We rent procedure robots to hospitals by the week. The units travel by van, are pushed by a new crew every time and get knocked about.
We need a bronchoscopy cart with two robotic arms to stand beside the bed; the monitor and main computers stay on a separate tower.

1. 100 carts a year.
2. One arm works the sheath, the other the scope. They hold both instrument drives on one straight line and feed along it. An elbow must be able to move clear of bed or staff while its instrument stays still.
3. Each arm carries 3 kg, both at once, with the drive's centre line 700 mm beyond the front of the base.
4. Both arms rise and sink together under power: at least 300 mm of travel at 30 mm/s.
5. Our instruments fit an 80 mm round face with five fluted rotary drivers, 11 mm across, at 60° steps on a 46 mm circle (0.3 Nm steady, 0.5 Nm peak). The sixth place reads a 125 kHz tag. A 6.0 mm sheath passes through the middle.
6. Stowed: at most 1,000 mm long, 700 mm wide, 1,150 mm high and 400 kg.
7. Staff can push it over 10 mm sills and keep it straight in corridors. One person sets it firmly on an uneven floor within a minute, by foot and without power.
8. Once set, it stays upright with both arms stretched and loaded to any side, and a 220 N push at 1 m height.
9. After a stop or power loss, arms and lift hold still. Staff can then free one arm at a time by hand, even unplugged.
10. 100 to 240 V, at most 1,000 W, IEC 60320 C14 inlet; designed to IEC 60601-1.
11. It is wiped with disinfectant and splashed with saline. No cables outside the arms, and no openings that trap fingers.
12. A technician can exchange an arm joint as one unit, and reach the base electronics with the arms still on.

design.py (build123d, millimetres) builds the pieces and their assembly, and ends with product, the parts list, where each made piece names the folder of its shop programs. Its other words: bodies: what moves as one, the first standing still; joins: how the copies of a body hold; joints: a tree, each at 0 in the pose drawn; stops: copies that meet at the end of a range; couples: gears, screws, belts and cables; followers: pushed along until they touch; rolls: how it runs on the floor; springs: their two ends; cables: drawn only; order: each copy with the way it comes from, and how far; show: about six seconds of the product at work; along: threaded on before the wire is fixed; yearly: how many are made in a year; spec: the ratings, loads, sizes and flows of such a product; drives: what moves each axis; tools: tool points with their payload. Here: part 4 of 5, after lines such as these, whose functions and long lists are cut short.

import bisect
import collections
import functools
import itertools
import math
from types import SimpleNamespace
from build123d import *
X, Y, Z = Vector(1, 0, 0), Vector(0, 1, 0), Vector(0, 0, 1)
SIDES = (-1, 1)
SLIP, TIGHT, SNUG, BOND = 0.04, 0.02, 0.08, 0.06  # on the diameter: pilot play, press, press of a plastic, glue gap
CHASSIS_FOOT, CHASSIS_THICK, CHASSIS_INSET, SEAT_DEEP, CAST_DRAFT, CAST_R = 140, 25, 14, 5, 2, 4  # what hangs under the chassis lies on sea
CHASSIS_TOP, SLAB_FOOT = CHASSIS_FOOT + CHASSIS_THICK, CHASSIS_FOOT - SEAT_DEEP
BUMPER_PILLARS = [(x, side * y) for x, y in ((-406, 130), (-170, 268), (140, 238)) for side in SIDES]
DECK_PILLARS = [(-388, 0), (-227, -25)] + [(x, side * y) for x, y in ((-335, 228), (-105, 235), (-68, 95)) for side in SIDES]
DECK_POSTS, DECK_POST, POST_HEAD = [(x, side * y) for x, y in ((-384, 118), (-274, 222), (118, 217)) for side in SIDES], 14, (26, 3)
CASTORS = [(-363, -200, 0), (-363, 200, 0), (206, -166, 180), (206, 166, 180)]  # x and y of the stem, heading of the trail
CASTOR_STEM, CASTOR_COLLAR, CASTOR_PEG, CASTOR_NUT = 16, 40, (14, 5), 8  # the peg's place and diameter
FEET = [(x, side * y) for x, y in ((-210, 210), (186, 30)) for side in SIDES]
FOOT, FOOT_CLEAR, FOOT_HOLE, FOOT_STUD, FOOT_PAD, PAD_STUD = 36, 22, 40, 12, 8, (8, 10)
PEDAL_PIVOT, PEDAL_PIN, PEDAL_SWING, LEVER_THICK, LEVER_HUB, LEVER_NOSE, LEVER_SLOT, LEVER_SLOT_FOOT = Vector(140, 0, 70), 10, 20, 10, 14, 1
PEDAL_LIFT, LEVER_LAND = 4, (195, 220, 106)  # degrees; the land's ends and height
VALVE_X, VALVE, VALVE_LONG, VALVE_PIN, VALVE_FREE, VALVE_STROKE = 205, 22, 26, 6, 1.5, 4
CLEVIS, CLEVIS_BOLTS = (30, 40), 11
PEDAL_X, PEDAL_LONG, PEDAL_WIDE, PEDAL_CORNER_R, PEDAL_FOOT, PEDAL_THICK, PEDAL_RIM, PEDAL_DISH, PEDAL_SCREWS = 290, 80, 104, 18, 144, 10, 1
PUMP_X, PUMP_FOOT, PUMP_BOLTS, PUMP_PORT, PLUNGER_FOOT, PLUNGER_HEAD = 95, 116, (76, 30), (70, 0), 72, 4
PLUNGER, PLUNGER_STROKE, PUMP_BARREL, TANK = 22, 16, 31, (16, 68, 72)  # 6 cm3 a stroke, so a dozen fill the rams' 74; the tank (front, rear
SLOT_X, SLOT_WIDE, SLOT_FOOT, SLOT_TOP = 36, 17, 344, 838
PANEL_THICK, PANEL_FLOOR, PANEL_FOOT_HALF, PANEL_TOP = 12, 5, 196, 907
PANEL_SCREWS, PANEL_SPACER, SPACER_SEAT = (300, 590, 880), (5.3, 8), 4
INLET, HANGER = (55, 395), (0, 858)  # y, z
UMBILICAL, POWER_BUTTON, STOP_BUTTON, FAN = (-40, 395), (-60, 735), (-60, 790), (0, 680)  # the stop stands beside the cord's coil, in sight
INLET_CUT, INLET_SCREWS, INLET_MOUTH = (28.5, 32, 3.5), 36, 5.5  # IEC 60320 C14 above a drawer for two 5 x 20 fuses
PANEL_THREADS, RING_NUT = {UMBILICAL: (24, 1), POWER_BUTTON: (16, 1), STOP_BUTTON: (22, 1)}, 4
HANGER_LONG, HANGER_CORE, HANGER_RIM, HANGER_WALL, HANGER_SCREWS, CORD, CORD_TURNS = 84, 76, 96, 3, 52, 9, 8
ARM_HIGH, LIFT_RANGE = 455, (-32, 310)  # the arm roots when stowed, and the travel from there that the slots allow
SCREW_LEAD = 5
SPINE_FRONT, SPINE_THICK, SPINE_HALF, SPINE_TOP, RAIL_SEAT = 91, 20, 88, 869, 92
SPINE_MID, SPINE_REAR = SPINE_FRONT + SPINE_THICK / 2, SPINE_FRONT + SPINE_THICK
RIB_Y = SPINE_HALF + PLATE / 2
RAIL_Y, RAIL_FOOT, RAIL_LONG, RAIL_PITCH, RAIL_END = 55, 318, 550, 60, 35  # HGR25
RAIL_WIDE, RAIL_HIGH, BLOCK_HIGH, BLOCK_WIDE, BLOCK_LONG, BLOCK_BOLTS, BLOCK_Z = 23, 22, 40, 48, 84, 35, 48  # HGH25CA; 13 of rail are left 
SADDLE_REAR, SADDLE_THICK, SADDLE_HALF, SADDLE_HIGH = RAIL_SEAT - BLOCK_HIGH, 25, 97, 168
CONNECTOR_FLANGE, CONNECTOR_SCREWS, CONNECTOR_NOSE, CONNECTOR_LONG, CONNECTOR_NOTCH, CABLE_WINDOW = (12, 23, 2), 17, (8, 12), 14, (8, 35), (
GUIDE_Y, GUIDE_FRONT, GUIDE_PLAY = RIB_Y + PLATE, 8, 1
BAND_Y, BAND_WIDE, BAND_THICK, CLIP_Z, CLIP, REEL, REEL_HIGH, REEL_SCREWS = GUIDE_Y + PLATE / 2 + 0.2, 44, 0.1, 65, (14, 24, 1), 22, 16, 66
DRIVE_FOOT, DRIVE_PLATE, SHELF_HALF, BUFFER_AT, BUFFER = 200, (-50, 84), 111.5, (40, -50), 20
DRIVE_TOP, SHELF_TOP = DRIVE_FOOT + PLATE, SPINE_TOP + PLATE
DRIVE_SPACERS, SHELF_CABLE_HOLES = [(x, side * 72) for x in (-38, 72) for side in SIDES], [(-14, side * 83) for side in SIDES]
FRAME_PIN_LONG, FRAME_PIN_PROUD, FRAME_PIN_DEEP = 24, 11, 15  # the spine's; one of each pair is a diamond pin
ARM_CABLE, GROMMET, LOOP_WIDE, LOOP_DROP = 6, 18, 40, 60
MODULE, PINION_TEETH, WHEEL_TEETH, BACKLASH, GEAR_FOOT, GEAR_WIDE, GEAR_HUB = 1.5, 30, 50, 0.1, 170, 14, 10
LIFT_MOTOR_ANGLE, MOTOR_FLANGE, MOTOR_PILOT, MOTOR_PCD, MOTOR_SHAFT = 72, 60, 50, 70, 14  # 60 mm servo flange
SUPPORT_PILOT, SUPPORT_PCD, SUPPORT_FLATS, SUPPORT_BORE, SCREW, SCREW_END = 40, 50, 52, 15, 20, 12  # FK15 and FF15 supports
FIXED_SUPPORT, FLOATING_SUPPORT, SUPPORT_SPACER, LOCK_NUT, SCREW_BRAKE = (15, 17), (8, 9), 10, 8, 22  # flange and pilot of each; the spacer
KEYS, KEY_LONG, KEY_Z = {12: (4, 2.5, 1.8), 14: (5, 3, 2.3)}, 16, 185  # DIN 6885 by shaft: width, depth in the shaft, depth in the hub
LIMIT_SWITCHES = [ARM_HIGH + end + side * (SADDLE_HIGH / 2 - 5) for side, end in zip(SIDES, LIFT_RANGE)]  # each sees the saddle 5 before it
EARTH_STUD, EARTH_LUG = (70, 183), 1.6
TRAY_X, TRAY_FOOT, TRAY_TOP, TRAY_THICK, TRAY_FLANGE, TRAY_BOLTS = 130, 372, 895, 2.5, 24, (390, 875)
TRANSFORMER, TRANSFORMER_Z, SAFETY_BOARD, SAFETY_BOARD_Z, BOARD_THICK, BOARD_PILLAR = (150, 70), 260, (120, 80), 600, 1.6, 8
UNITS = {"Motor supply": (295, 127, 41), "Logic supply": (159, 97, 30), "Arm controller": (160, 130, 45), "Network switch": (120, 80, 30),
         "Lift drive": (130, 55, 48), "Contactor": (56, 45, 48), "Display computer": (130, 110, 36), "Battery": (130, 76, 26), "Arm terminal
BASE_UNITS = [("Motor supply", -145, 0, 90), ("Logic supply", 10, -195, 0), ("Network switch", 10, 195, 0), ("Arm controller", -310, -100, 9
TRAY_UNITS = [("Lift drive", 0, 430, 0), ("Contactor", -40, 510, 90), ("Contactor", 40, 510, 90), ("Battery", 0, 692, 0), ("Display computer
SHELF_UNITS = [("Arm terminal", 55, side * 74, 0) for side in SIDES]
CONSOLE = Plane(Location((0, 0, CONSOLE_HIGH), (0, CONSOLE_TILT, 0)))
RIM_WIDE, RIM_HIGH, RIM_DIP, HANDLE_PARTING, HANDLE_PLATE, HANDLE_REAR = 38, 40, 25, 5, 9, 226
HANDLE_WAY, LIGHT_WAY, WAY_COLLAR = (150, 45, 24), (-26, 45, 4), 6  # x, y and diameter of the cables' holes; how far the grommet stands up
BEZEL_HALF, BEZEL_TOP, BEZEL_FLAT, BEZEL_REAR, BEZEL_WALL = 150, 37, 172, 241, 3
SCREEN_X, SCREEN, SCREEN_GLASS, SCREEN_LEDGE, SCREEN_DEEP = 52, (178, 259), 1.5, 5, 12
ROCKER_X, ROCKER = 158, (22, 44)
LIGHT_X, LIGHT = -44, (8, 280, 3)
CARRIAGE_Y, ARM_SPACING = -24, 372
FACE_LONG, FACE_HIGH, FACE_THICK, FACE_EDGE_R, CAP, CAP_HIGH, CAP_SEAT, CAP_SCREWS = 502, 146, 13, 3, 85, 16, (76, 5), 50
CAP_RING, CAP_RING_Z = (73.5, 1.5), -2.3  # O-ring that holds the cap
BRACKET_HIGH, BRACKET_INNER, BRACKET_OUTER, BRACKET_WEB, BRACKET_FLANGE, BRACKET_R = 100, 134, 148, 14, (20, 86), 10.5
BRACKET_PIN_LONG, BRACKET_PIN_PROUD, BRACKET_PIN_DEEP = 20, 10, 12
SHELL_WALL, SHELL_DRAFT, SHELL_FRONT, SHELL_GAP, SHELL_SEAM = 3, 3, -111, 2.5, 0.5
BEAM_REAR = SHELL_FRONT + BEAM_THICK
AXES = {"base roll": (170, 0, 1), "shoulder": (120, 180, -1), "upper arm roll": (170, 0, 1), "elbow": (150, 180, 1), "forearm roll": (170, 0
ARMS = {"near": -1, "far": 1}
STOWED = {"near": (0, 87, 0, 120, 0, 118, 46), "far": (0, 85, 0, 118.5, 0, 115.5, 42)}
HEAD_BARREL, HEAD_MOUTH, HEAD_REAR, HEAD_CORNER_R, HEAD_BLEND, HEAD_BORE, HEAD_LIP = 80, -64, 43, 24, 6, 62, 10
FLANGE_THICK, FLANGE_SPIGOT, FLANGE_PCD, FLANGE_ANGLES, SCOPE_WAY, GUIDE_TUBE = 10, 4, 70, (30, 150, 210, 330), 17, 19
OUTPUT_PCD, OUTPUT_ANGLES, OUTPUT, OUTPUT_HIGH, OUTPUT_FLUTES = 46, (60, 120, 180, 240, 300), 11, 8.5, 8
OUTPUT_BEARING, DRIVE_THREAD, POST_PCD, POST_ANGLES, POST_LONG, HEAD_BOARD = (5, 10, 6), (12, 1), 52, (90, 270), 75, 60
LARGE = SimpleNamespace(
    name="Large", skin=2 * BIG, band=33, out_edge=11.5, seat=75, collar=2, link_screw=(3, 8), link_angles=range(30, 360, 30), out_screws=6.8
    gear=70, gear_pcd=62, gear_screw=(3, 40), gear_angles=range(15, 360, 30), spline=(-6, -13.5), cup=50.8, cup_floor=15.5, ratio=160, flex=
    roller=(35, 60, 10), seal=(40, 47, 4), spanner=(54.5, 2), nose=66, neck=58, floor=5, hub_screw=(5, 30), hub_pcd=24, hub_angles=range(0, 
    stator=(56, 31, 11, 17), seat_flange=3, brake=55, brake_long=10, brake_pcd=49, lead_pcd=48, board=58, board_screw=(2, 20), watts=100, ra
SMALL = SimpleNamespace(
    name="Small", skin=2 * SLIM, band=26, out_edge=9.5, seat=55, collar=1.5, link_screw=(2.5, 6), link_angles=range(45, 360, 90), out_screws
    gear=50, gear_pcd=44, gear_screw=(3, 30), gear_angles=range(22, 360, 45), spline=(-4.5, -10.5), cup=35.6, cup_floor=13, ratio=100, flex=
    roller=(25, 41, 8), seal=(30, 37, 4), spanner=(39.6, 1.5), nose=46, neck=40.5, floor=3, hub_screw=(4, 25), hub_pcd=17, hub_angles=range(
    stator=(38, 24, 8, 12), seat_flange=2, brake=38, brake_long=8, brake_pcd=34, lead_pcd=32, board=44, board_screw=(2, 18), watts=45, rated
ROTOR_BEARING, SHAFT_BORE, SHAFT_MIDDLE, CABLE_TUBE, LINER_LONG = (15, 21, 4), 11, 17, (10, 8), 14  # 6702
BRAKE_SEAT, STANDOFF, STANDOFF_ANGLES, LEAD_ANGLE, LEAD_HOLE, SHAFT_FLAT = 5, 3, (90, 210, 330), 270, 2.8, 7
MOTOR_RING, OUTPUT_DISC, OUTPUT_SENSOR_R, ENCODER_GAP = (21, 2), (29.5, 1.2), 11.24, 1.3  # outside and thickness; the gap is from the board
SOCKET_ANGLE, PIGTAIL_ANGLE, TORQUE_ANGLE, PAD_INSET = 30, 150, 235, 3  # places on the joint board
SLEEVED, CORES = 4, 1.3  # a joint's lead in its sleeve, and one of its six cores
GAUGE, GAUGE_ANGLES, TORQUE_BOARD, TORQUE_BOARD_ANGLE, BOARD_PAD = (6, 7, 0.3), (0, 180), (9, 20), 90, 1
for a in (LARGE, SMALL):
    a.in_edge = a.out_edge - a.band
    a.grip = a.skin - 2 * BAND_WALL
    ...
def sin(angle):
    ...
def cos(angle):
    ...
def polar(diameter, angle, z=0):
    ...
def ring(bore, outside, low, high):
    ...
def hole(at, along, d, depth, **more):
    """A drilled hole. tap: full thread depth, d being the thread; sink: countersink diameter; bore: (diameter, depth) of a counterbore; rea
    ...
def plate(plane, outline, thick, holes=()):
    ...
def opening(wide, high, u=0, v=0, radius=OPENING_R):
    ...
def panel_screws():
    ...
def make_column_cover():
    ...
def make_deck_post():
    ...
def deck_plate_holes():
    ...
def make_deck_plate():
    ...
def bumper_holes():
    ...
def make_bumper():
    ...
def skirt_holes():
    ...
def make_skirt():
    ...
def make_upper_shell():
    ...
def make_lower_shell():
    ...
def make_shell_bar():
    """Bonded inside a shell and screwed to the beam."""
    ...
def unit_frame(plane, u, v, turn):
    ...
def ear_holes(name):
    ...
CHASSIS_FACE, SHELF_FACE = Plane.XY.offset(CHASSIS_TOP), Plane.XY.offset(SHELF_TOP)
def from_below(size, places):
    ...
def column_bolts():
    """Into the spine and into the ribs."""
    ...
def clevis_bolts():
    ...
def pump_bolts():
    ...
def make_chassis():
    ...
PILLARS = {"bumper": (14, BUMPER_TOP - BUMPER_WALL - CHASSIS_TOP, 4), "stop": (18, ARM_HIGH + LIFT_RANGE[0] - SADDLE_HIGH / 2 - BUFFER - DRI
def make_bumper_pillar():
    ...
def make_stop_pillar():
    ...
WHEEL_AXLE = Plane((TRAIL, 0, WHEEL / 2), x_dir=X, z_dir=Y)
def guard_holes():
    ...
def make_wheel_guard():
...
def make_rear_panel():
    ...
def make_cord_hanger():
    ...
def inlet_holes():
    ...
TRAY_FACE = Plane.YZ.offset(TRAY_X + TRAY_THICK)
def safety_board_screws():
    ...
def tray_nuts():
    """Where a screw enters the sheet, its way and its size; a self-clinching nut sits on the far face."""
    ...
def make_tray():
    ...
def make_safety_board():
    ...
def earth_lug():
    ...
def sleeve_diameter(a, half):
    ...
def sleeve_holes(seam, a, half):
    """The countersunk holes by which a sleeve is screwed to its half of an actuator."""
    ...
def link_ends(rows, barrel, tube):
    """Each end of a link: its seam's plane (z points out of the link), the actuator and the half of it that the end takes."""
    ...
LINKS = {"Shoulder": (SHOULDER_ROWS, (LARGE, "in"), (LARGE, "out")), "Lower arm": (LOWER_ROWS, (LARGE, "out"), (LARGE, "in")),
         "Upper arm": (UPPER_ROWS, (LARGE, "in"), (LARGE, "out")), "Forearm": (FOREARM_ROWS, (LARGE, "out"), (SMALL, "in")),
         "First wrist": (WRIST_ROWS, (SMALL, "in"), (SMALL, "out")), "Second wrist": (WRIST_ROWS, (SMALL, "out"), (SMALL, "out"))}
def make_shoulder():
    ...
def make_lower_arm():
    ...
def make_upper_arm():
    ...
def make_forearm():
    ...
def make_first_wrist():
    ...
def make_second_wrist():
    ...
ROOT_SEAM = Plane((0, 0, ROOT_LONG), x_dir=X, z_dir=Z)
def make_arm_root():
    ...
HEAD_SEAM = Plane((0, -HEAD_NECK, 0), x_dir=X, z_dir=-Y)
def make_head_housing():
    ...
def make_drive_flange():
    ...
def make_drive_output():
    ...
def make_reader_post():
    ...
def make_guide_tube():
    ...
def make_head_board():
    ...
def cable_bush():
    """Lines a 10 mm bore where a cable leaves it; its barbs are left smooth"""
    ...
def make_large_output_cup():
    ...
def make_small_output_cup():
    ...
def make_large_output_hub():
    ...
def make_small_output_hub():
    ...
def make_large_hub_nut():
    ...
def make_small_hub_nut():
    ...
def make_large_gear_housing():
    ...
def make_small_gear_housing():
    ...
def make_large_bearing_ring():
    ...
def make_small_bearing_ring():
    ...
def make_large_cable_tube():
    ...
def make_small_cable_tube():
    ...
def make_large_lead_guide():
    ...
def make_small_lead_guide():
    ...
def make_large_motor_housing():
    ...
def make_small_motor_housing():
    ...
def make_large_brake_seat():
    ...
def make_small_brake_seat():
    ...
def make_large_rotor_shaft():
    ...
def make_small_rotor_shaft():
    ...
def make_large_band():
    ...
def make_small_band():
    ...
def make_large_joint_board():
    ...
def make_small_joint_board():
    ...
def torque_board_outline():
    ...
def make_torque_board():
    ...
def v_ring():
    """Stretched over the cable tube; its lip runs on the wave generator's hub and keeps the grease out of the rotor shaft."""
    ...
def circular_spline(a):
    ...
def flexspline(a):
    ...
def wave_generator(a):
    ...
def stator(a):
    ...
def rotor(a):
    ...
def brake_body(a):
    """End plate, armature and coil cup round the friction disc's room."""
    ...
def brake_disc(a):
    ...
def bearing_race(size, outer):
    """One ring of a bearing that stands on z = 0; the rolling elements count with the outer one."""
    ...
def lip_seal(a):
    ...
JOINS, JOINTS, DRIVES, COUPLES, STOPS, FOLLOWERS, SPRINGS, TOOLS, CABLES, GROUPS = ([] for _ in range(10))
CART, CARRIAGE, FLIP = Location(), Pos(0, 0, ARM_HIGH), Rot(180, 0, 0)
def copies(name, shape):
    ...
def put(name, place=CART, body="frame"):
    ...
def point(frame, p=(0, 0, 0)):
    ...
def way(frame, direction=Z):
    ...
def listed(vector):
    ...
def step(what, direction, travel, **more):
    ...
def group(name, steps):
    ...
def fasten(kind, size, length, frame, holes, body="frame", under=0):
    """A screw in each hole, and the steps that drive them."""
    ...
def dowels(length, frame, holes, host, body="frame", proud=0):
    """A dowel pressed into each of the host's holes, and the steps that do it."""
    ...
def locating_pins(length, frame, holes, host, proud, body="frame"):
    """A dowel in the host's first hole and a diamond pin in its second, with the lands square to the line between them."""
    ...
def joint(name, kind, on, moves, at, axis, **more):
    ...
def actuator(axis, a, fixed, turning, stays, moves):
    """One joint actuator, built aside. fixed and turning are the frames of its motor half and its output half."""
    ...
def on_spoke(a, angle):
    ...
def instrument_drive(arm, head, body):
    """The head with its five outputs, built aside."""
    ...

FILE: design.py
def arm(name, side):
    """Built aside from the shoulder outward, each joint's actuator, link, screws and band, and then set on its root."""
    frame, seam, half, parent = CARRIAGE * root_frame(side).location, ROOT_SEAM, "in", "carriage"
    sleeve, steps, run = None, [], []
    for (axis, (limit, straight, sense)), angle, (piece, entry) in zip(AXES.items(), STOWED[name], ARM_CHAIN):
        axis, body = f"{name} {axis}", f"{name} {piece.lower()}"
        ends = link_ends(*LINKS[piece]) if piece in LINKS else [(HEAD_SEAM, SMALL, "in")]
        mouth, a, _ = ends[entry]
        before = frame * seam.location
        after = before * Pos(0, 0, a.band) * Rot(0, 0, side * (straight + sense * angle)) * FLIP
        (stays, motor_seam), (moves, output_seam) = ((parent, before), (body, after))[::1 if half == "in" else -1]
        fixed, turning, outward = motor_seam * Pos(0, 0, -a.in_edge), output_seam * Pos(0, 0, a.out_edge) * FLIP, way(before)
        unit, frame = actuator(axis, a, fixed, turning, stays, moves), after * mouth.location.inverse()
        link_copy = put(piece, frame, body) if piece in LINKS else instrument_drive(name, frame, body)
        band = put(f"{a.name} band", turning * Rot(0, 0, BAND_SEAMS[len(run)] * side), moves)
        JOINS.append([band, link_copy if half == "in" else sleeve, "clamp"])
        joint(axis, "hinge", parent, body, fixed.position, outward * side * sense, range=[-limit - angle, limit - angle])
        DRIVES.append({"joint": axis, "by": unit.motor, "rated": a.rated, "peak": a.peak, "speed": a.speed, "brake": True})
        COUPLES.append({"follows": unit.rotor, "drive": axis, "ratio": -a.ratio * side * sense, "between": unit.gear, "unit": True})
        screws = [fasten("Countersunk screw", *a.link_screw, place, sleeve_holes(Plane.XY, a, end), owner, sleeve_diameter(a, end) / 2 - a.sunk)
                  for place, end, owner in ((motor_seam, "in", stays), (output_seam, "out", moves))][::1 if half == "in" else -1]
        banding = {"put": [band], "in_place": "opened"}
        if steps:
            steps += [step(unit.group, outward, 70), *screws[0], step(link_copy, outward, 70), *screws[1], banding]
        else:
            steps, mounting = [{"put": [link_copy]}, step(unit.group, -outward, 70), *screws[1]], [*screws[0], banding]
        run.append(SimpleNamespace(a=a, fixed=fixed, stays=stays, moves=moves, body=body, frame=frame, piece=piece))
        (seam, _, half), parent, sleeve = ends[entry - 1], body, link_copy
    arm_cables(side, run)
    return [step(group(name + " arm", steps), -X, 120), *mounting]


# Each link, and the end by which it meets the joint before it: 0 the barrel, 1 the tube
ARM_CHAIN = [("Shoulder", 1), ("Lower arm", 0), ("Upper arm", 1), ("Forearm", 0), ("First wrist", 1), ("Second wrist", 0), ("Head", 0)]
BAND_SEAMS = (90, 0, 0, 0, 180, 0, 0)


# ---------------------------------------------------------------- cart
def castor(k, x, y, heading):
    place, swivel, wheels = Location((x, y, 0), heading), f"castor {k}", f"wheels {k}"
    axle = place * WHEEL_AXLE.location
    unit = [put("Castor stem", place), put("Castor body", place, swivel), put("Castor wheels", axle, wheels), put("Hub cap", axle, wheels), put("Hub cap", axle * FLIP, wheels)]
    joint(swivel, "hinge", "frame", swivel, place.position + Z * CHASSIS_FOOT, Z)
    joint(wheels, "hinge", swivel, wheels, axle.position, Y)
    return [step(unit, -Z, 150), step(put("Castor nut", place * Pos(0, 0, CHASSIS_TOP)), Z, 20), step(put("Wheel guard", place, swivel), way(place, -X), 60), *fasten("Countersunk screw", 4, 16, place, guard_holes(), swivel)]


def underside():
    """The immobiliser."""
    steps = []
    for k, at in enumerate(FEET, 1):
        unit = [put("Foot cylinder", Pos(at)), put("Foot ram", Pos(at), f"foot {k}"), put("Foot spring", Pos(*at, FOOT_GLAND))]
        SPRINGS.append({"copy": unit[2], "from": ["frame", [*at, FOOT_GLAND]], "to": [f"foot {k}", [*at, FOOT_PISTON]]})
        steps += [step(unit, -Z, 140), step(put("Foot pad", Pos(*at, FOOT_CLEAR), f"foot {k}"), -Z, 20)]
        joint(f"foot {k}", "slide", "frame", f"foot {k}", (*at, FOOT_CLEAR), -Z, range=[0, FOOT_CLEAR], holds_by="load")
    spring_foot = Vector(PUMP_X, 0, PLUNGER_FOOT + PLUNGER_HEAD)
    body, plunger, spring = put("Pump"), put("Pump plunger", Pos(PUMP_X, 0), "plunger"), put("Pedal spring", Pos(spring_foot))
    clevis, lever, pin = put("Pedal clevis"), put("Pedal lever", CART, "pedal"), put("Pedal pin", Plane(PEDAL_PIVOT - Y * CLEVIS[1] / 2, z_dir=Y).location)
    pad = Pos(PEDAL_X, 0, PEDAL_FOOT)
    plate_copy, tread = put("Pedal", pad, "pedal"), put("Pedal tread", pad * Pos(0, 0, PEDAL_THICK - PEDAL_DISH), "pedal")
    JOINS.extend([[pin, clevis, "press"], [tread, plate_copy, "glue"]])
    valve = [put("Release valve", Pos(VALVE_X, 0)), put("Release pin", Pos(VALVE_X, 0), "release")]
    joint("pedal", "hinge", "frame", "pedal", PEDAL_PIVOT, Y, range=[-PEDAL_LIFT, PEDAL_SWING])
    joint("release", "slide", "frame", "release", (VALVE_X, 0, VALVE_TIP), Z, range=[0, VALVE_STROKE])
    joint("plunger", "slide", "frame", "plunger", spring_foot, Z, range=[0, PLUNGER_STROKE])
    STOPS.extend({"joint": "pedal", "at": end, "between": [lever, clevis]} for end in (-PEDAL_LIFT, PEDAL_SWING))
    FOLLOWERS.extend({"joint": name, "between": [copy, lever], "toward": -1} for name, copy in (("plunger", plunger), ("release", valve[1])))
    SPRINGS.append({"copy": spring, "from": ["plunger", listed(spring_foot)], "to": ["frame", [PUMP_X, 0, PUMP_FOOT]]})
    pedal = group("pedal", [{"put": [clevis]}, step(lever, -Z, 40), step(pin, Y, 50), *fasten("Set screw", 5, 6, CART, pin_screw(), under=PIN_COVER - 6)])
    return steps + [step(valve, -Z, 110), step(body, -Z, 110), *fasten("Socket screw", 6, 35, CART, pump_bolts()), step(spring, -Z, 70), step(plunger, -Z, 90), step(pedal, -Z, 110), *fasten("Socket screw", 8, 40, CART, clevis_bolts()),
                    step(plate_copy, Z, 20), *fasten("Countersunk screw", 5, 16, pad, pedal_holes(), "pedal"), step(tread, Z, 10)]


def reels(top):
    places = [Pos(SLOT_X, side * (BAND_Y - REEL / 2), top) for side in SIDES]
    return [step([put("Band reel", place) for place in places], Z, 40)] + [s for place in places for s in fasten("Button screw", 4, 10, place, reel_holes())]


def lift_drive():
    """Motor, gears, screw and nut on their plate, built aside."""
    top, seat, motor_place, turn = Pos(0, 0, DRIVE_TOP), Pos(0, 0, SUPPORT_SEAT), Pos(LIFT_MOTOR), Rot(0, 0, LIFT_MOTOR_ANGLE + 180 - 180 / PINION_TEETH)
    support = [put("Fixed support", seat), put("Fixed support rings", Pos(0, 0, JOURNAL[0]), "lift screw")]
    motor = [put("Lift motor", top * motor_place), put("Lift motor shaft", motor_place * turn, "lift motor")]
    ball = [put("Ball screw", CART, "lift screw"), put("Ball nut", CARRIAGE, "carriage")]
    wheel, pinion = put("Lift wheel", CART, "lift screw"), put("Lift pinion", motor_place * turn, "lift motor")
    stop = put("Buffer", Pos(*BUFFER_AT, DRIVE_TOP + PILLARS["stop"][1]))
    JOINS.append([support[1], ball[0], "press"])
    joint("lift", "slide", "frame", "carriage", (RAIL_SEAT - RAIL_HIGH, 0, ARM_HIGH), Z, range=list(LIFT_RANGE), after={f"{name} shoulder": -60 for name in ARMS})  # the stowed arms swing clear of the handle first
    joint("lift screw", "hinge", "frame", "lift screw", Z * DRIVE_TOP, Z)
    joint("lift motor", "hinge", "frame", "lift motor", LIFT_MOTOR + Z * DRIVE_TOP, Z)
    DRIVES.append({"joint": "lift", "by": motor, "rated": 1200, "peak": 1500, "speed": 40, "brake": True})  # 0.64 Nm through 50:30 and the screw, at 6 A and at the drive's limit
    COUPLES.extend([{"follows": "lift screw", "drive": "lift", "ratio": -360 / SCREW_LEAD, "between": ball, "unit": True},
                    {"follows": "lift motor", "drive": "lift screw", "ratio": -WHEEL_TEETH / PINION_TEETH, "between": [pinion, wheel]}])
    STOPS.extend([{"joint": "lift", "at": LIFT_RANGE[0], "between": ["Saddle-1", stop]}, {"joint": "lift", "at": LIFT_RANGE[1], "between": ["Saddle-1", "Buffer-2"]}])

    def keyed(copy, place, size, body):
        teeth, bore, hub = GEARS[size]
        wide, sunk, _ = KEYS[bore]
        return [fit_key(bore, place * Pos(0, 0, KEY_Z), body), step(copy, -Z, 30), *fasten("Set screw", 5, 6, place, gear_holes(teeth, bore, hub), body, (hub - bore) / 2 + sunk - wide - 6)]

    return group("lift drive", [
        {"put": [put("Drive plate")]}, step(put("Support spacer", top), Z, 20), step(support, Z, 40), *fasten("Socket screw", 5, 35, seat, support_holes(FIXED_SUPPORT[0])),
        step(motor, Z, 60), *fasten("Socket screw", 5, 18, top * motor_place, motor_holes()), step(ball, Z, 180), step(put("Lock nut", Pos(0, 0, JOURNAL[0] - LOCK_NUT), "lift screw"), -Z, 40),
        *keyed(pinion, motor_place * turn, "pinion", "lift motor"), *keyed(wheel, CART, "wheel", "lift screw"),
        *reels(DRIVE_TOP), step(put("Stop pillar", Pos(*BUFFER_AT, DRIVE_TOP)), Z, 20), step(stop, Z, 20)])


def fit_key(shaft, place, body):
    return step(put(f"Key {KEYS[shaft][0]}x{KEY_LONG}", place, body), way(place, X), 8)


def units(plane, listing):
    places = [(name, unit_frame(plane, *place)) for name, *place in listing]
    steps = [step([put(name, place) for name, place in places], plane.z_dir, 120)]
    return steps + [s for name, place in places for s in fasten("Button screw", 4, 8, place, ear_holes(name))]


def fit_connector(name, place):
    return [step(put(name, place, "carriage"), way(place), 30), *fasten("Countersunk screw", 2.5, 8, place, connector_screws(), "carriage")]


def spine():
    """Rails, saddle, limit switches and transformer on the spine, built aside."""
    upright, saddle = put("Spine"), put("Saddle", CARRIAGE, "carriage")
    steps = [{"put": [upright]}, *(s for end in spine_pins() for s in locating_pins(FRAME_PIN_LONG, CART, end, upright, FRAME_PIN_PROUD))]
    for side in SIDES:
        place = Pos(0, side * RAIL_Y)
        steps += [step(put("Rail", place), -X, 60), *fasten("Socket screw", 6, 22, place, rail_holes())]
        steps += [step(put("Rail block", place * Pos(0, 0, ARM_HIGH + level * BLOCK_Z), "carriage"), Z, RAIL_LONG + 20) for level in SIDES]
    place, earth = Plane((SPINE_REAR, 0, TRANSFORMER_Z), z_dir=X).location, Plane((SPINE_REAR, *EARTH_STUD), x_dir=Y, z_dir=X).location
    sockets = [s for side in SIDES for s in fit_connector("Arm socket", CARRIAGE * connector_frame(side * SOCKET_Y).location)]
    pins = [s for edge in saddle_pins() for s in locating_pins(BRACKET_PIN_LONG, CARRIAGE, edge, saddle, BRACKET_PIN_PROUD, "carriage")]
    return group("spine", steps + [
        step(saddle, -X, 60), *fasten("Socket screw", 6, 25, CARRIAGE, saddle_bolts(), "carriage"), *pins, *sockets,
        step([put("Limit switch", Plane((SADDLE_REAR + 2, 0, z), z_dir=X).location) for z in LIMIT_SWITCHES], X, 80),
        step([put("Switch nut", Plane((SPINE_FRONT, 0, z), z_dir=-X).location) for z in LIMIT_SWITCHES], -X, 50),
        step(put("Earth lug", earth), X, 10), *fasten("Button screw", 5, 10, earth, [hole(Z * EARTH_LUG, -Z, 5, 0)]),
        step(put("Transformer", place), X, 30), *fasten("Socket screw", 8, 75, place, [hole(Z * (TRANSFORMER[1] - 10), -Z, 8, 0)])])


def column():
    """Lift, frame and tray."""
    steps = [step([put("Drive spacer", Pos(x, y, CHASSIS_TOP)) for x, y in DRIVE_SPACERS], Z, 80), step(lift_drive(), Z, 80), *dowels(60, CART, drive_plate_pins(), "Drive plate-1"),
             *fasten("Socket screw", 8, 60, CART, drive_plate_bolts()), step(spine(), Z, 760), *fasten("Countersunk screw", 10, 45, CART, column_bolts()[0])]
    # The nut block is the one joint left free: it is tightened where the dowelled screw holds it
    steps += [step(put("Nut block", CARRIAGE, "carriage"), Z, 510), *fasten("Socket screw", 6, 55, CARRIAGE, nut_block_bolts(), "carriage"), *fasten("Socket screw", 6, 20, CARRIAGE, nut_holes(), "carriage")]
    top, brake_seat = Pos(0, 0, SHELF_TOP), Pos(0, 0, BRAKE_FOOT)
    support = [put("Floating support", top), put("Floating support ring", Pos(0, 0, SPINE_TOP + 5), "lift screw")]
    JOINS.append([support[1], "Ball screw-1", "press"])
    shelf, grommets = put("Top shelf"), [put("Cable grommet", Pos(x, y, SHELF_TOP)) for x, y in SHELF_CABLE_HOLES]
    JOINS.extend([grommet, shelf, "press"] for grommet in grommets)
    steps += [step(shelf, Z, 60), step(grommets, Z, 20), *fasten("Socket screw", 8, 25, CART, top_shelf_bolts()), step(support, Z, 55), fit_key(SCREW_END, Pos(0, 0, SCREW_KEYS[1]), "lift screw"),
              step([put("Screw brake", brake_seat), put("Screw brake disc", brake_seat, "lift screw")], Z, 40), *fasten("Socket screw", 5, 40, brake_seat, support_holes(SCREW_BRAKE)),
              *reels(SHELF_TOP), *units(SHELF_FACE, SHELF_UNITS), step(put("Buffer", Pos(*BUFFER_AT, SPINE_TOP) * FLIP), -Z, 20)]
    for side in SIDES:
        rib, guide = Pos(0, side * RIB_Y), Pos(0, side * GUIDE_Y)
        steps += [step(put("Rib", rib), Y * side, 40), *fasten("Socket screw", 8, 25, rib, rib_bolts(side)[0][:1]), step(put("Band guide", guide), Y * side, 40), *fasten("Socket screw", 8, 35, guide, band_guide_holes(side))]
    steps += fasten("Countersunk screw", 6, 40, CART, column_bolts()[1])
    board = TRAY_FACE.location * Pos(0, SAFETY_BOARD_Z)
    sheet, nuts = put("Tray"), [(put(f"Clinch nut M{size}", Plane(p + along * TRAY_THICK, z_dir=along).location), along) for p, along, size in tray_nuts()]
    JOINS.extend([copy, sheet, "press"] for copy, _ in nuts)
    tray = group("tray", [{"put": [sheet]}, *(step(copy, along, 10) for copy, along in nuts), *units(TRAY_FACE, TRAY_UNITS), step([put("Safety board pillar", board * Pos(p)) for p in safety_board_screws()], X, 20),
                          step(put("Safety board", board * Pos(0, 0, BOARD_PILLAR)), X, 20),
                          *fasten("Button screw", 3, 6, board, [hole(p + Z * (BOARD_PILLAR + BOARD_THICK), -Z, 3, 0) for p in safety_board_screws()])])
    return steps + [step(tray, X, 110)] + [s for side in SIDES for s in fasten("Socket screw", 5, 18, Pos(0, side * RIB_Y), rib_bolts(side)[1])]


def slot_bands():
    """Drawn out of their reels and clamped to the saddle."""
    steps = []
    for side, level in itertools.product(SIDES, SIDES):
        place = CARRIAGE * Plane((SLOT_X, side * BAND_Y, level * CLIP_Z), x_dir=X * -side * level, z_dir=Y * side).location
        band = put("Upper slot band" if level > 0 else "Lower slot band", place, "carriage")
        SPRINGS.append({"copy": band, "from": ["carriage", listed(place.position)], "to": ["frame", listed(point(place, Y * BANDS[level]))]})
        clip = place * Pos(0, 0, BAND_THICK)
        steps.append((step(band, Y * side, 30), [step(put("Band clip", clip, "carriage"), Y * side, 30), *fasten("Button screw", 4, 10, clip, [hole(Z * CLIP[2], -Z, 4, 0)], "carriage")]))
    return [band for band, _ in steps], [s for _, clip in steps for s in clip]

def rear_panel():
    frame = PANEL.location

    def at(place, z=0):
        return frame * Pos(*place, z)

    inlet, plug = put("Mains inlet", at(INLET)), put("Cord plug", at(INLET) * Pos(0, INLET_MOUTH))
    JOINS.append([plug, inlet, "press"])  # its contacts hold it, and a hand pulls it out
    sheet, gasket, spacers = put("Rear panel", frame), put("Door gasket", frame), [put("Panel spacer", at(place, SPACER_SEAT - PANEL_THICK - SPACER_LONG)) for place in panel_screws()]
    JOINS.extend([[gasket, sheet, "glue"], *([spacer, sheet, "press"] for spacer in spacers)])
    bolts, fan_screws, hanger_screws = panel_bolts()
    panel = group("rear panel", [
        {"put": [sheet]}, step([*spacers, gasket], -X, 20), step(put("Fan", at(FAN, -PANEL_FLOOR)), -X, 30), *fasten("Countersunk screw", 4, 16, frame, fan_screws),
        step([inlet, put("Umbilical socket", at(UMBILICAL)), put("Power button", at(POWER_BUTTON)), put("Emergency stop", at(STOP_BUTTON)), put("Cord hanger", at(HANGER))], X, 50),
        step([put(f"Ring nut M{size}", at(place, -PANEL_FLOOR) * FLIP) for place, (size, _) in PANEL_THREADS.items()], -X, 45), *fasten("Countersunk screw", 3, 12, at(INLET), inlet_holes()),
        step([put("Inlet nut", at(INLET, -PANEL_FLOOR) * Pos(h["at"].X, 0) * FLIP) for h in inlet_holes()], -X, 15), *fasten("Tapping screw", 3.5, 16, frame, hanger_screws)])
    return [step(panel, X, 60), *fasten("Countersunk screw", 5, 30, frame, bolts), step(plug, X, 30)]


def console():
    frame, up = CONSOLE.location, CONSOLE.z_dir
    handle, grip, light, bezel, screen, switch = (put(name, frame) for name in ("Handle", "Grip", "Light strip", "Bezel", "Touch screen", "Direction switch"))
    under, round_foot, seal = (put(name, frame) for name in ("Hatch gasket", "Bezel gasket", "Switch gasket"))
    grommet = put("Console grommet", frame * Pos(*HANDLE_WAY[:2], HANDLE_PLATE))
    JOINS.extend([[grip, handle, "glue"], [light, handle, "glue"], [under, handle, "glue"], [grommet, handle, "press"], [round_foot, bezel, "glue"], [screen, bezel, "glue"], [switch, bezel, "snap"]])
    return [step(group("handle", [{"put": [handle]}, step([grip, grommet], up, 50), step([light, under], -up, 10)]), up, 60), *fasten("Socket screw", 6, 20, frame, handle_bolts()[0]),
            step(group("bezel", [{"put": [bezel]}, step(round_foot, -up, 10), step([screen, seal], up, 25), step(switch, up, 25)]), up, 45), *fasten("Tapping screw", 3.5, 19, frame, handle_bolts()[1])]


def carriage():
    """Brackets, beam with the arm roots, shells and face."""
    steps, (beam_screws, bar_screws, root_screws) = [], beam_bolts()
    for side, place in zip(SIDES, (CARRIAGE * FLIP, CARRIAGE)):
        bracket, bush = put("Bracket", place, "carriage"), put("Cable bush", place * connector_frame(BRACKET_OUTER).location, "carriage")
        JOINS.append([bush, bracket, "press"])
        wired = [{"put": [bracket]}, step(bush, Y * side, 20), *fit_connector("Arm plug", place * connector_frame(SADDLE_HALF).location * FLIP)]
        steps += [step(group(bracket.lower(), wired), Y * side, 90), *fasten("Socket screw", 6, 65, place, bracket_bolts(), "carriage")]
    beam = group("beam", [{"put": [put("Beam", CARRIAGE, "carriage")]}, step([put("Arm root", CARRIAGE * root_frame(side).location, "carriage") for side in ARMS.values()], -X, 20),
                          *fasten("Socket screw", 6, 25, CARRIAGE, root_screws, "carriage")])
    steps += [step(beam, -X, 60), *fasten("Socket screw", 8, 30, CARRIAGE, beam_screws, "carriage")]
    for name, level, place in (("Upper shell", 1, CARRIAGE), ("Lower shell", -1, CARRIAGE * FLIP)):
        shell, bar = put(name, CARRIAGE, "carriage"), put("Shell bar", place, "carriage")
        JOINS.append([bar, shell, "glue"])
        steps.append({"put": [group(name.lower(), [{"put": [shell]}, step(bar, Z * -level, 80)])], "path": [[0, 0, 66 * level], [-330, 0, 0]]})
    frame = CARRIAGE * FACE_PLANE.location
    face, cap = put("Carriage face", frame, "carriage"), put("Centre cap", frame * Pos(0, 0, FACE_THICK), "carriage")
    seal = put("Cap ring", frame * Pos(0, 0, FACE_THICK + CAP_RING_Z), "carriage")
    JOINS.extend([[seal, cap, "press"], [seal, face, "press"]])
    cap = group("cap", [{"put": [cap]}, {"put": [seal], "in_place": "opened"}])
    return steps + [*fasten("Tapping screw", 3.5, 19, CARRIAGE, bar_screws, "carriage"), step(face, -X, 140), *fasten("Countersunk screw", 4, 16, frame, face_screws(), "carriage"), step(cap, -X, 15)]


def cover():
    """With its posts, lowered over the column onto the gasket."""
    skin, posts = put("Column cover"), [put("Deck post", Pos(x, y, CHASSIS_TOP)) for x, y in DECK_POSTS]
    JOINS.extend([post, skin, "weld"] for post in posts)
    return [step(group("cover", [{"put": [skin]}, step(posts, -Z, 20)]), Z, 810), *fasten("Countersunk screw", 6, 45, CART, from_below(6, DECK_POSTS))]


def build():
    """Places every copy and gives the order of assembly."""
    # Service: the tray's units come out through the rear panel. With panel, console and the deck posts' screws off, the carriage is wound to the top by hand,
    # and the cover slides up 340 and lays deck plate and lift drive open. A joint comes off at its band and unplugs, as one unit.
    # The arms' cables are laid as far as the saddle's sockets while the column is open; each bracket plugs its arm in as it goes on.
    steps = [{"put": [put("Chassis")]}, *underside(), *(s for k, place in enumerate(CASTORS, 1) for s in castor(k, *place)), *units(CHASSIS_FACE, BASE_UNITS)]
    bumper, gasket = put("Bumper"), put("Deck gasket")
    JOINS.append([gasket, bumper, "glue"])
    steps += [step([put("Bumper pillar", Pos(x, y, CHASSIS_TOP)) for x, y in BUMPER_PILLARS + DECK_PILLARS], Z, 20), step(bumper, Z, 110), *fasten("Countersunk screw", 4, 12, CART, bumper_holes()), step(gasket, Z, 10),
              *column(), step(put("Deck plate"), Z, 30), *fasten("Countersunk screw", 4, 12, CART, deck_plate_holes()), step(put("Skirt"), -Z, 125), *fasten("Button screw", 6, 12, CART, skirt_holes())]
    bands, clips = slot_bands()
    steps += [*bands, *cover(), *clips, *rear_panel(), *console(), *carriage()]
    steps += [s for name, side in ARMS.items() for s in arm(name, side)]
    cart_cables()
    return GROUPS + steps


def harness(d, finish, corners):
    """A cable along (body, corner) pairs, each corner rounded to a little over three diameters."""
    ways = [(q - p).normalized() for (_, p), (_, q) in zip(corners, corners[1:])]
    through = [(*corners[0], ways[0])]
    for (body, p), before, after in zip(corners[1:], ways, ways[1:]):
        back = 3.3 * d * math.tan(math.radians(before.get_angle(after) / 2))
        through += [(body, p - before * back, before), (body, p + after * back, after)] if back > 0.2 else [(body, p, after)]
    through.append((*corners[-1], ways[-1]))
    CABLES.append({"d": d, "finish": finish, "through": [[body, listed(p), listed(heading)] for body, p, heading in through]})


def on(body, frame, points):
    return [(body, point(frame, p)) for p in points]


def cable(d, finish, body, frame, points):
    harness(d, finish, on(body, frame, points))


def pair(body, frame, points):
    """Two leads side by side."""
    for side, finish in zip(SIDES, ("black plastic", "red plastic")):
        cable(1, finish, body, frame, [Vector(p) + Vector(0.4, 0.4, 0.4) * side for p in points])


def leads(a, fixed, turning, stays, moves):
    """Within an actuator: from its board to stator and brake, over the lead guide into the tube, and to the torque board and its gauges."""
    for angle, colour in zip(STANDOFF_ANGLES, ("yellow", "blue", "white")):
        cable(1, colour + " plastic", stays, fixed, [polar(a.lead_pcd, LEAD_ANGLE, z) + polar(1.2, angle) for z in (a.board_face, a.motor_end + 0.5)])
    pair(stays, fixed, [polar(a.lead_pcd, LEAD_ANGLE + 30, z) for z in (a.board_face, a.brake_end)])
    pads, behind, over = a.board - 2 * PAD_INSET, a.guide_back - CORES / 2, a.boss_top + a.hub_screw[0] + 1.5
    cable(CORES, "black plastic", stays, fixed, [polar(pads, PIGTAIL_ANGLE, a.board_face), polar(pads, PIGTAIL_ANGLE, behind), SLEEVE_OFF + Z * behind, SLEEVE_OFF + Z * a.sleeve_start])
    rear = [polar(size, TORQUE_ANGLE, z) for size, z in ((pads, a.board_back), (pads, behind), (2, behind), (2, a.board_back), (4.2, a.sleeve_start), (4.2, a.wall))]
    amplifier, face = on_spoke(a, TORQUE_BOARD_ANGLE), BOARD_PAD + BOARD_THICK
    outlet = point(amplifier, (0, TORQUE_BOARD[1] / 2 - 2, face))
    harness(1, "grey plastic", on(stays, fixed, rear) + on(moves, fixed, [polar(4.2, TORQUE_ANGLE, over)]) + on(moves, turning, [(outlet.X, outlet.Y, over), outlet]))
    inlet = point(amplifier, (0, 2 - TORQUE_BOARD[1] / 2, face))
    for angle in GAUGE_ANGLES:
        gauge = polar(a.window[1], angle, a.floor_top + GAUGE[2])
        cable(0.8, "white plastic", moves, turning, [gauge, (gauge.X, gauge.Y, over), (inlet.X, inlet.Y, over), inlet])


# Each actuator has its own lead: six cores, 0.5 mm2 for the 48 V, threaded bare through the tube and soldered to its board, with a plug on the output side.
# No plug passes a bore. Past its sleeve the lead lies in a coil, long enough to reach out of the link and plug into the next actuator before that is pushed home.
COIL_SIDE, COIL_PITCH, SLEEVE_OFF = 20, 3, polar(-1.2, TORQUE_ANGLE)  # the sleeve lies to one side of the guide's bush, the torque lead to the other
# The way through each link: the sleeve's corners, the middle of the coil, and the corners from there on
LINK_WAYS = {"Shoulder": ([(68, 23)], (56, 26), []), "Lower arm": ([(0, 41), (66, 36)], (78, 33), []), "Upper arm": ([(110, 33), (72, 36)], (60, 34), []),
             "Forearm": ([(0, 41), (60, 32), (162, 17)], (174, 16), []), "First wrist": ([(64, -13)], (55, -6), [(40, 18, 8)]), "Second wrist": ([(0, 35), (28, 27)], (53, 3), [(59, -13), (67, -13)])}


def coil(x, y, sense, turns=1):
    """The corners of a square coil about a line along x."""
    return [Vector(x + sense * COIL_PITCH * k / 4, y + COIL_SIDE / 2 * cos(90 * k + 45) * math.sqrt(2), COIL_SIDE / 2 * sin(90 * k + 45) * math.sqrt(2)) for k in range(4 * turns + 1)]


def to_socket(j, from_behind):
    """The last corners of a lead that plugs into a joint's board."""
    bend, level = j.a.board + 8, j.a.board_face + 1
    return on(j.stays, j.fixed, [polar(bend, SOCKET_ANGLE, level - 14)] * from_behind + [polar(bend, SOCKET_ANGLE, level), polar(j.a.board - 5, SOCKET_ANGLE, level)])


def arm_cables(side, run):
    """From the controller to the first board, then from board to board through the hollow joints."""
    # Three lengths: a fixed one from the controller to the terminal on the top shelf; the flexing one from there to the saddle's socket, which is changed by itself;
    # and the bracket's, from its plug to the first joint, whose contacts are pushed into their housing once it is threaded.
    root_y, (hole_x, hole_y) = CARRIAGE_Y + side * ARM_SPACING / 2, SHELF_CABLE_HOLES[1]
    riser, outside, first, last = SPINE_REAR + 9, BRACKET_OUTER + 20, run[0], run[-1]
    terminal, reach, level = SHELF_UNITS[0][1], UNITS["Arm terminal"][0] / 2, SHELF_TOP + 26
    fixed = [(-270, side * 135, 210), (-240, side * 135, WIRE_LEVEL), (134, side * 135, WIRE_LEVEL), (134, side * 82, WIRE_LEVEL), (riser, side * 82, 330), (riser, side * 82, level), (terminal + reach, side * 82, level)]
    hung = [(terminal - reach, side * hole_y, level), (hole_x, side * hole_y, level), (hole_x, side * hole_y, SPINE_TOP - 4)]
    loop = [(hole_x, side * y, z) for y, z in ((hole_y, -LOOP_DROP), (hole_y - LOOP_WIDE, -LOOP_DROP), (hole_y - LOOP_WIDE, 0))]
    loop += [(SLOT_X, side * (CABLE_WINDOW[0] + 6), 0), (SLOT_X, side * (SOCKET_Y - CONNECTOR_LONG), 0)]
    moving = [(SLOT_X, side * (SADDLE_HALF + CONNECTOR_LONG), 0), (SLOT_X, side * outside, 0), (-52, side * (outside - 8), 0), (BEAM_REAR + 4, root_y, 0), (SHELL_FRONT - 30, root_y, 0)]
    for corners in (on("frame", CART, fixed), on("frame", CART, hung) + on("carriage", CARRIAGE, loop), on("carriage", CARRIAGE, moving)):
        harness(ARM_CABLE, "black rubber", corners)
    harness(CORES, "black plastic", on("carriage", CARRIAGE, [moving[-1], *coil(SHELL_FRONT - 40, root_y, -1)]) + to_socket(first, True))
    for j, following in zip(run, run[1:]):
        corners, middle, onward = LINK_WAYS[j.piece]
        harness(SLEEVED, "black rubber", on(j.stays, j.fixed, [SLEEVE_OFF + Z * j.a.sleeve_start, SLEEVE_OFF + Z * j.a.wall]) + on(j.moves, j.fixed, [Z * j.a.roller_end]) + on(j.body, j.frame, corners))
        sense = math.copysign(1, middle[0] - corners[-1][0])
        cores = on(j.body, j.frame, [corners[-1], *coil(*middle, sense), *onward])
        harness(CORES, "black plastic", cores + ([] if following is last else to_socket(following, sense > 0)))
    harness(SLEEVED, "black rubber", cores[-1:] + on(last.moves, last.fixed, [Z * SMALL.roller_end]) + on(last.stays, last.fixed, [SLEEVE_OFF + Z * SMALL.wall, SLEEVE_OFF + Z * SMALL.sleeve_start]))
    harness(CORES, "black plastic", on(last.body, last.frame, [(HEAD_BOARD_X + BOARD_THICK, -20, 0), (27, -20, 0), *coil(23, -42, -1, 2)]) + to_socket(last, True))


HEAD_BOARD_X = HEAD_MOUTH + FLANGE_SPIGOT + POST_LONG
WIRE_LEVEL, TRUNK_Y = 220, 79


def from_base(start, lane, height, end_y):
    """From a unit in the base through a rib's window, and up beside the tray."""
    x, y, z = start
    side, run = math.copysign(1, y), 143 + 7 * lane
    return [start, (x + 28, y, WIRE_LEVEL), (run, y, WIRE_LEVEL), (run, side * TRUNK_Y, WIRE_LEVEL), (run, side * TRUNK_Y, height), (run, side * end_y, height)]


def to_lift_motor(run, level, socket):
    """From the lift drive down past the transformer, out through a rib's window and round the spine's front."""
    inside, outside, front = -TRUNK_Y - 2, -128, SPINE_FRONT - 8
    return [(run, -50, 402.5), (run, -50, 372), (run, inside, 320), (run, inside, level), (run, outside, level), (front, outside, level), (front, -10, level),
            (front, LIFT_MOTOR.Y, socket), (LIFT_MOTOR.X + MOTOR_FLANGE / 2, LIFT_MOTOR.Y, socket)]


def cart_cables():
    board_x, hanger_z = TRAY_X + TRAY_THICK + BOARD_PILLAR + BOARD_THICK, HANGER[1]
    way_x, way_y, _ = HANDLE_WAY
    stem_top, light_x = CHASSIS_TOP + CASTOR_NUT + 3, LIGHT_WAY[0]

    def into_bezel(lane, *onward):
        """Up through the console's grommet."""
        return [CONSOLE.from_local_coords(p) for p in ((way_x + lane, way_y, -40), (way_x + lane, way_y, HANDLE_PLATE + WAY_COLLAR + 4), *onward)]

    wires = {
        (4, "black rubber"): [
            [(198, *INLET), (186, *INLET), (186, 45, TRANSFORMER_Z + 75), (176, 45, TRANSFORMER_Z + 56)],  # inlet to transformer
            [(157, -64, WIRE_LEVEL), (157, -122, WIRE_LEVEL), (-90, -122, WIRE_LEVEL), (-120, -122, 206)],  # transformer to 48 V supply
            [(164, -64, WIRE_LEVEL), (164, -180, WIRE_LEVEL), (110, -180, WIRE_LEVEL), (70, -180, 195)]],  # transformer to 24 V supply
        (7, "orange plastic"): [to_lift_motor(160, 236, 236)],  # phases and earth of 1 mm2, and the motor's brake
        (5, "green plastic"): [to_lift_motor(146, 247, 308)],  # its encoder
        (4, "red plastic"): [
            from_base((-120, 122, 206), 0, 492, 62.5),  # 48 V supply to first contactor
            [(160, 17.5, 525), (160, -17.5, 525)],  # first to second contactor
            [(160, -40, 482), (160, -40, 457.5)],  # second contactor to lift drive
            from_base((-270, -170, 210), 0, 492, 62.5),  # second contactor to near controller
            from_base((-270, 170, 210), 1, 560, 60)[:-1] + [(150, -40, 560), (150, -40, 538)]],  # second contactor to far controller
        (4, "black plastic"): [  # the 48 V's returns, from lift drive and controllers
            from_base((-120, -128, 206), 1, 415, 65), *[[(-190, y, 206), (-215, y, WIRE_LEVEL), (-235, y, WIRE_LEVEL), (-262, y, 210)] for y in (-100, 100)]],
        (3, "grey plastic"): [  # each has several cores
            from_base((40, -210, 195), 4, 590, 66)[:-1] + [(board_x, -50, 590)],  # 24 V supply to safety board
            [(0, -160, 195), (-30, -160, WIRE_LEVEL), (-225, -60, WIRE_LEVEL), (-260, -60, 210)],  # 24 V to near controller
            [(-300, -20, 190), (-300, 20, 190)],  # on to far controller, with the network
            [(-260, 175, 210), (-230, 195, WIRE_LEVEL), (-70, 195, WIRE_LEVEL), (-30, 195, 195)],  # far controller to network switch
            from_base((30, 180, 195), 2, 790, 65),  # network switch to computer
            from_base((30, 210, 195), 3, 440, 65),  # network switch to lift drive
            [(165, -30, 745), (165, -30, 650), (board_x, -30, 630)],  # computer to safety board: 24 V and status
            [(board_x, 20, 630), (153, 20, 640), (153, 20, 654)],  # safety board to battery: 24 V
            [(158.5, 44, 665), (172, 44, 665), (172, 44, 628), (board_x, 44, 628)],  # battery to safety board: standby and release supply
            *[from_base((-270, side * 150, 210), lane, 605, 66)[:-1] + [(board_x, side * 52, 605)] for side, lane in zip(SIDES, (3, 5))],  # safety board to each controller: standby, release feed, relay coil and read-back
            [(210, *UMBILICAL), (190, *UMBILICAL), (190, -40, 575), (board_x, -20, 575)],  # umbilical's stop loop to safety board
            [(210, -45, UMBILICAL[1]), (196, -45, UMBILICAL[1]), (196, -72, 430), (196, -72, 800), (168.5, -58, 800)],  # umbilical's network to computer
            [(143, way_y, 855), *into_bezel(0)[:1], *(CONSOLE.from_local_coords((x, way_y, BEZEL_TOP - SCREEN_DEEP + 3)) for x in (way_x, SCREEN_X + SCREEN[0] / 2 - SCREEN_LEDGE - 0.5))]],  # computer to screen
        (2.5, "#9ab82a plastic"): [[(198, 64, 390), (189, 64, 390), (189, 64, EARTH_STUD[1]), (SPINE_REAR + EARTH_LUG, EARTH_STUD[0] + 11, EARTH_STUD[1])]],  # earth
        (5, "clear plastic"): [[(62, side * 6, 172), (50, side * 45, 172), (50, side * 130, 172), *end] for side in SIDES  # hoses to the feet
                               for end in ([(-72, side * 130, 172), (-76, side * 210, 172), (*FEET[(side + 1) // 2], 168)], [(205, side * 130, 172), (205, side * 50, 172), (*FEET[(side + 5) // 2], 168)])]
        + [[(*FEET[3], 168), (VALVE_X, 3, 168)], [(VALVE_X, -3, 168), (213, -40, 179), (205, -130, 179), (50, -130, 179), (50, -45, 179), (62, -6, 175)]]}  # to the release valve, and back to the tank
    pairs = [
        [(202, *STOP_BUTTON), (182, *STOP_BUTTON), (182, 0, 630), (board_x, 0, 630)],  # emergency stop
        [(SUPPORT_FLATS / 2, -10, 900), (122, -30, 900), (122, -30, 364), (138, -30, 364), (138, -30, 402.5)],  # the screw's brake
        [(212, *POWER_BUTTON), (186, *POWER_BUTTON), (186, -45, 615), (board_x, -45, 615)],  # power button
        [(208, 0, FAN[1]), (194, 0, FAN[1]), (194, 30, 630), (board_x, 30, 630)],  # fan
        *[[(board_x, y, 570), (170, y, 570), (170, y, 538)] for y in (-30, 30)],  # contactor coils and their feedback contacts
        [(114, 0, LIMIT_SWITCHES[0]), (122, 0, LIMIT_SWITCHES[0]), (122, -20, 364), (140, -20, 364), (140, -20, 402.5)],  # lower limit switch
        [(114, 0, LIMIT_SWITCHES[1]), (122, 0, LIMIT_SWITCHES[1]), (122, 72, 905), (144, 72, 905), (144, 72, 620), (board_x, 54, 612)],  # upper limit switch
        [(158.5, way_y, 720), (174, way_y, 720), (174, way_y, 865), *into_bezel(2.2, (ROCKER_X, 10, HANDLE_PLATE + WAY_COLLAR + 4), (ROCKER_X, 10, BEZEL_TOP - 14))],  # direction switch
        [(138, way_y, 855), *into_bezel(-2.2, (light_x, way_y, HANDLE_PLATE + WAY_COLLAR + 4), (light_x, way_y, -1.8), (LIGHT_X + LIGHT[0] / 2, way_y, -1.8))],  # light strip
        [(*PUMP_PORT, 177), (*PUMP_PORT, 190), (56, 50, 190), *from_base((56, 144, 190), 4, 420, 65)],  # the pump's pressure switch
        *[[(*front[:2], stem_top), (*front[:2], 213), (100, front[1], 213), (*rear[:2], 213), (*rear[:2], stem_top)] for front, rear in zip(CASTORS, CASTORS[2:])],  # the castors' direction locks
        *[[(x, y, stem_top), (x, y, 208), (172, y, 214), (172, side * 83, 228), (176, side * 83, 700), (150, side * 83, 700), (150, side * 65, 700)] for side, (x, y, _) in zip(SIDES, CASTORS[2:])]]
    for route in pairs:
        pair("frame", CART, route)
    for (d, finish), routes in wires.items():
        for route in routes:
            cable(d, finish, "frame", CART, route)

    # The mains cord rises from its plug and hangs in a coil
    panel, top = PANEL.origin.X, hanger_z + (HANGER_CORE + CORD) / 2
    through = [((panel + 52, INLET[0], INLET[1] + INLET_MOUTH), X), ((panel + 82, INLET[0] + 10, 470), Z), ((panel + 55, INLET[0], 650), Vector(-0.2, 0, 1)), ((panel + 7, 44, top - 44), Z)]
    for k in range(1, 4 * CORD_TURNS - 3):
        radius = 43.5 + 3 * (k // 4 % 2)
        through.append(((panel + 7 + k * (CORD + 0.2) / 4, radius * cos(90 * k), top - radius * (1 - sin(90 * k))), Vector(0, -sin(90 * k), cos(90 * k))))
    tail, lean = Vector(panel + 80, 36, top + 4), Vector(0.2, -0.7, 0.7).normalized()
    CABLES.append({"d": CORD, "finish": "black rubber", "through": [["frame", listed(p), listed(heading.normalized())] for p, heading in [*through, (tail, lean)]]})
    cable(24, "#4f8fc0 plastic", "frame", CART, [tail, tail + lean * 45])  # its moulded wall plug


def made(name, material, finish, **more):
    return {"folder": name.lower().replace(" ", "_"), "material": material, "finish": finish, **more}


def bought(name, grams, finish, **more):
    return {"bought": name, "grams": grams, "finish": finish, **more}


def pose(lift, near, far, steer=0):
    moves = {f"{name} {axis}": angle for name, angles in zip(ARMS, (near, far)) for axis, angle in zip(AXES, angles)}
    return {"lift": lift, **moves, **{f"{name} output {k}": steer * (-1) ** k for name in ARMS for k in range(1, len(OUTPUT_ANGLES) + 1)}}


ORDER = build()

if __name__ == "__main__":
    assembly = Compound(children=[
        *copies("Chassis", make_chassis()),  # Chassis
        *copies("Skirt", make_skirt()),  # Skirt
        *copies("Bumper", make_bumper()),  # Bumper
        *copies("Bumper pillar", make_bumper_pillar()),  # Bumper pillar
        *copies("Deck plate", make_deck_plate()),  # Deck plate
        *copies("Deck post", make_deck_post()),  # Deck post
        *copies("Wheel guard", make_wheel_guard()),  # Wheel guard
        *copies("Pedal spring", make_pedal_spring()),  # Pedal spring
        *copies("Pedal clevis", make_pedal_clevis()),  # Pedal clevis
        *copies("Pedal lever", make_pedal_lever()),  # Pedal lever
        *copies("Pedal", make_pedal()),  # Pedal
        *copies("Pedal tread", make_pedal_tread()),  # Pedal tread
        *copies("Spine", make_spine()),  # Spine
        *copies("Rib", make_rib()),  # Rib
        *copies("Band guide", make_band_guide()),  # Band guide
        *copies("Drive plate", make_drive_plate()),  # Drive plate
        *copies("Drive spacer", make_drive_spacer()),  # Drive spacer
        *copies("Support spacer", make_support_spacer()),  # Support spacer
        *copies("Top shelf", make_top_shelf()),  # Top shelf
        *copies("Stop pillar", make_stop_pillar()),  # Stop pillar
        *copies("Lift pinion", make_lift_pinion()),  # Lift pinion
        *copies("Lift wheel", make_lift_wheel()),  # Lift wheel
        *copies("Band clip", make_band_clip()),  # Band clip
        *copies("Saddle", make_saddle()),  # Saddle
        *copies("Nut block", make_nut_block()),  # Nut block
        *copies("Tray", make_tray()),  # Tray
        *copies("Safety board", make_safety_board()),  # Safety board
        *copies("Column cover", make_column_cover()),  # Column cover
        *copies("Rear panel", make_rear_panel()),  # Rear panel
        *copies("Cord hanger", make_cord_hanger()),  # Cord hanger
        *copies("Handle", make_handle()),  # Handle
        *copies("Grip", make_grip()),  # Grip
        *copies("Bezel", make_bezel()),  # Bezel
        *copies("Bracket", make_bracket()),  # Bracket
        *copies("Beam", make_beam()),  # Beam
        *copies("Upper shell", make_upper_shell()),  # Upper shell
        *copies("Lower shell", make_lower_shell()),  # Lower shell
        *copies("Shell bar", make_shell_bar()),  # Shell bar
        *copies("Carriage face", make_carriage_face()),  # Carriage face
        *copies("Centre cap", make_centre_cap()),  # Centre cap
        *copies("Arm root", make_arm_root()),  # Arm root
        *copies("Shoulder", make_shoulder()),  # Shoulder
        *copies("Lower arm", make_lower_arm()),  # Lower arm
        *copies("Upper arm", make_upper_arm()),  # Upper arm
        *copies("Forearm", make_forearm()),  # Forearm
        *copies("First wrist", make_first_wrist()),  # First wrist
        *copies("Second wrist", make_second_wrist()),  # Second wrist
        *copies("Head housing", make_head_housing()),  # Head housing
        *copies("Drive flange", make_drive_flange()),  # Drive flange
        *copies("Drive output", make_drive_output()),  # Drive output
        *copies("Reader post", make_reader_post()),  # Reader post
        *copies("Guide tube", make_guide_tube()),  # Guide tube
        *copies("Head board", make_head_board()),  # Head board
        *copies("Large gear housing", make_large_gear_housing()),  # Large gear housing
        *copies("Large bearing ring", make_large_bearing_ring()),  # Large bearing ring
        *copies("Large output hub", make_large_output_hub()),  # Large output hub
        *copies("Large hub nut", make_large_hub_nut()),  # Large hub nut
        *copies("Large output cup", make_large_output_cup()),  # Large output cup
        *copies("Large cable tube", make_large_cable_tube()),  # Large cable tube
        *copies("Large lead guide", make_large_lead_guide()),  # Large lead guide
        *copies("Large motor housing", make_large_motor_housing()),  # Large motor housing
        *copies("Large rotor shaft", make_large_rotor_shaft()),  # Large rotor shaft
        *copies("Large brake seat", make_large_brake_seat()),  # Large brake seat
        *copies("Large joint board", make_large_joint_board()),  # Large joint board
        *copies("Large band", make_large_band()),  # Large band
        *copies("Small gear housing", make_small_gear_housing()),  # Small gear housing
        *copies("Small bearing ring", make_small_bearing_ring()),  # Small bearing ring
        *copies("Small output hub", make_small_output_hub()),  # Small output hub
        *copies("Small hub nut", make_small_hub_nut()),  # Small hub nut
        *copies("Small output cup", make_small_output_cup()),  # Small output cup
        *copies("Small cable tube", make_small_cable_tube()),  # Small cable tube
        *copies("Small lead guide", make_small_lead_guide()),  # Small lead guide
        *copies("Small motor housing", make_small_motor_housing()),  # Small motor housing
        *copies("Small rotor shaft", make_small_rotor_shaft()),  # Small rotor shaft
        *copies("Small brake seat", make_small_brake_seat()),  # Small brake seat
        *copies("Small joint board", make_small_joint_board()),  # Small joint board
        *copies("Small band", make_small_band()),  # Small band
        *copies("Torque board", make_torque_board()),  # Torque board
        *copies("Large circular spline", circular_spline(LARGE)),  # Large circular spline
        *copies("Large flexspline", flexspline(LARGE)),  # Large flexspline
        *copies("Large wave generator", wave_generator(LARGE)),  # Large wave generator
        *copies("Large stator", stator(LARGE)),  # Large stator
        *copies("Large rotor", rotor(LARGE)),  # Large rotor
        *copies("Large brake", brake_body(LARGE)),  # Large brake
        *copies("Large brake disc", brake_disc(LARGE)),  # Large brake disc
        *copies("Large output bearing inner ring", bearing_race(LARGE.roller, False)),  # Large output bearing inner ring
        *copies("Large output bearing outer ring", bearing_race(LARGE.roller, True)),  # Large output bearing outer ring
        *copies("Large seal", lip_seal(LARGE)),  # Large seal

        *copies("Small circular spline", circular_spline(SMALL)),  # Small circular spline
        *copies("Small flexspline", flexspline(SMALL)),  # Small flexspline
        *copies("Small wave generator", wave_generator(SMALL)),  # Small wave generator
        *copies("Small stator", stator(SMALL)),  # Small stator
        *copies("Small rotor", rotor(SMALL)),  # Small rotor
        *copies("Small brake", brake_body(SMALL)),  # Small brake
        *copies("Small brake disc", brake_disc(SMALL)),  # Small brake disc
        *copies("Small output bearing inner ring", bearing_race(SMALL.roller, False)),  # Small output bearing inner ring
        *copies("Small output bearing outer ring", bearing_race(SMALL.roller, True)),  # Small output bearing outer ring
        *copies("Small seal", lip_seal(SMALL)),  # Small seal
        *copies("Rotor bearing inner ring", bearing_race(ROTOR_BEARING, False)),  # Rotor bearing inner ring
        *copies("Rotor bearing outer ring", bearing_race(ROTOR_BEARING, True)),  # Rotor bearing outer ring
        *copies("Wave washer", ring(18, 20.8, 0, 0.75)),  # Wave washer
        *copies("Motor encoder ring", ring(ROTOR_BEARING[0] + BOND, MOTOR_RING[0], 0, MOTOR_RING[1])),  # Motor encoder ring
        *copies("Output encoder ring", ring(CABLE_TUBE[0], OUTPUT_DISC[0], 0, OUTPUT_DISC[1])),  # Output encoder ring
        *copies("Strain gauge", plate(Plane.XY, opening(*GAUGE[:2], radius=0.5), GAUGE[2])),  # Strain gauge
        *copies("Torque board pad", plate(Plane.XY, torque_board_outline(), BOARD_PAD)),  # Torque board pad
        *copies("Tube seal", v_ring()),  # Tube seal
        *copies("Cable liner", ring(CABLE_TUBE[1], CABLE_TUBE[0] + SNUG, 0, LINER_LONG)),  # Cable liner
        *copies("Cable bush", cable_bush()),  # Cable bush
        *copies("Lead sleeve", ring(2.3, LEAD_HOLE + 0.2, 0, BRAKE_SEAT)),  # Lead sleeve
        *copies("Earth lug", earth_lug()),  # Earth lug
        *copies("Joint board pillar", ring(2.2, 4, 0, STANDOFF)),  # Joint board pillar
        *copies("Cable grommet", cable_grommet()),  # Cable grommet
        *copies("Console grommet", console_grommet()),  # Console grommet
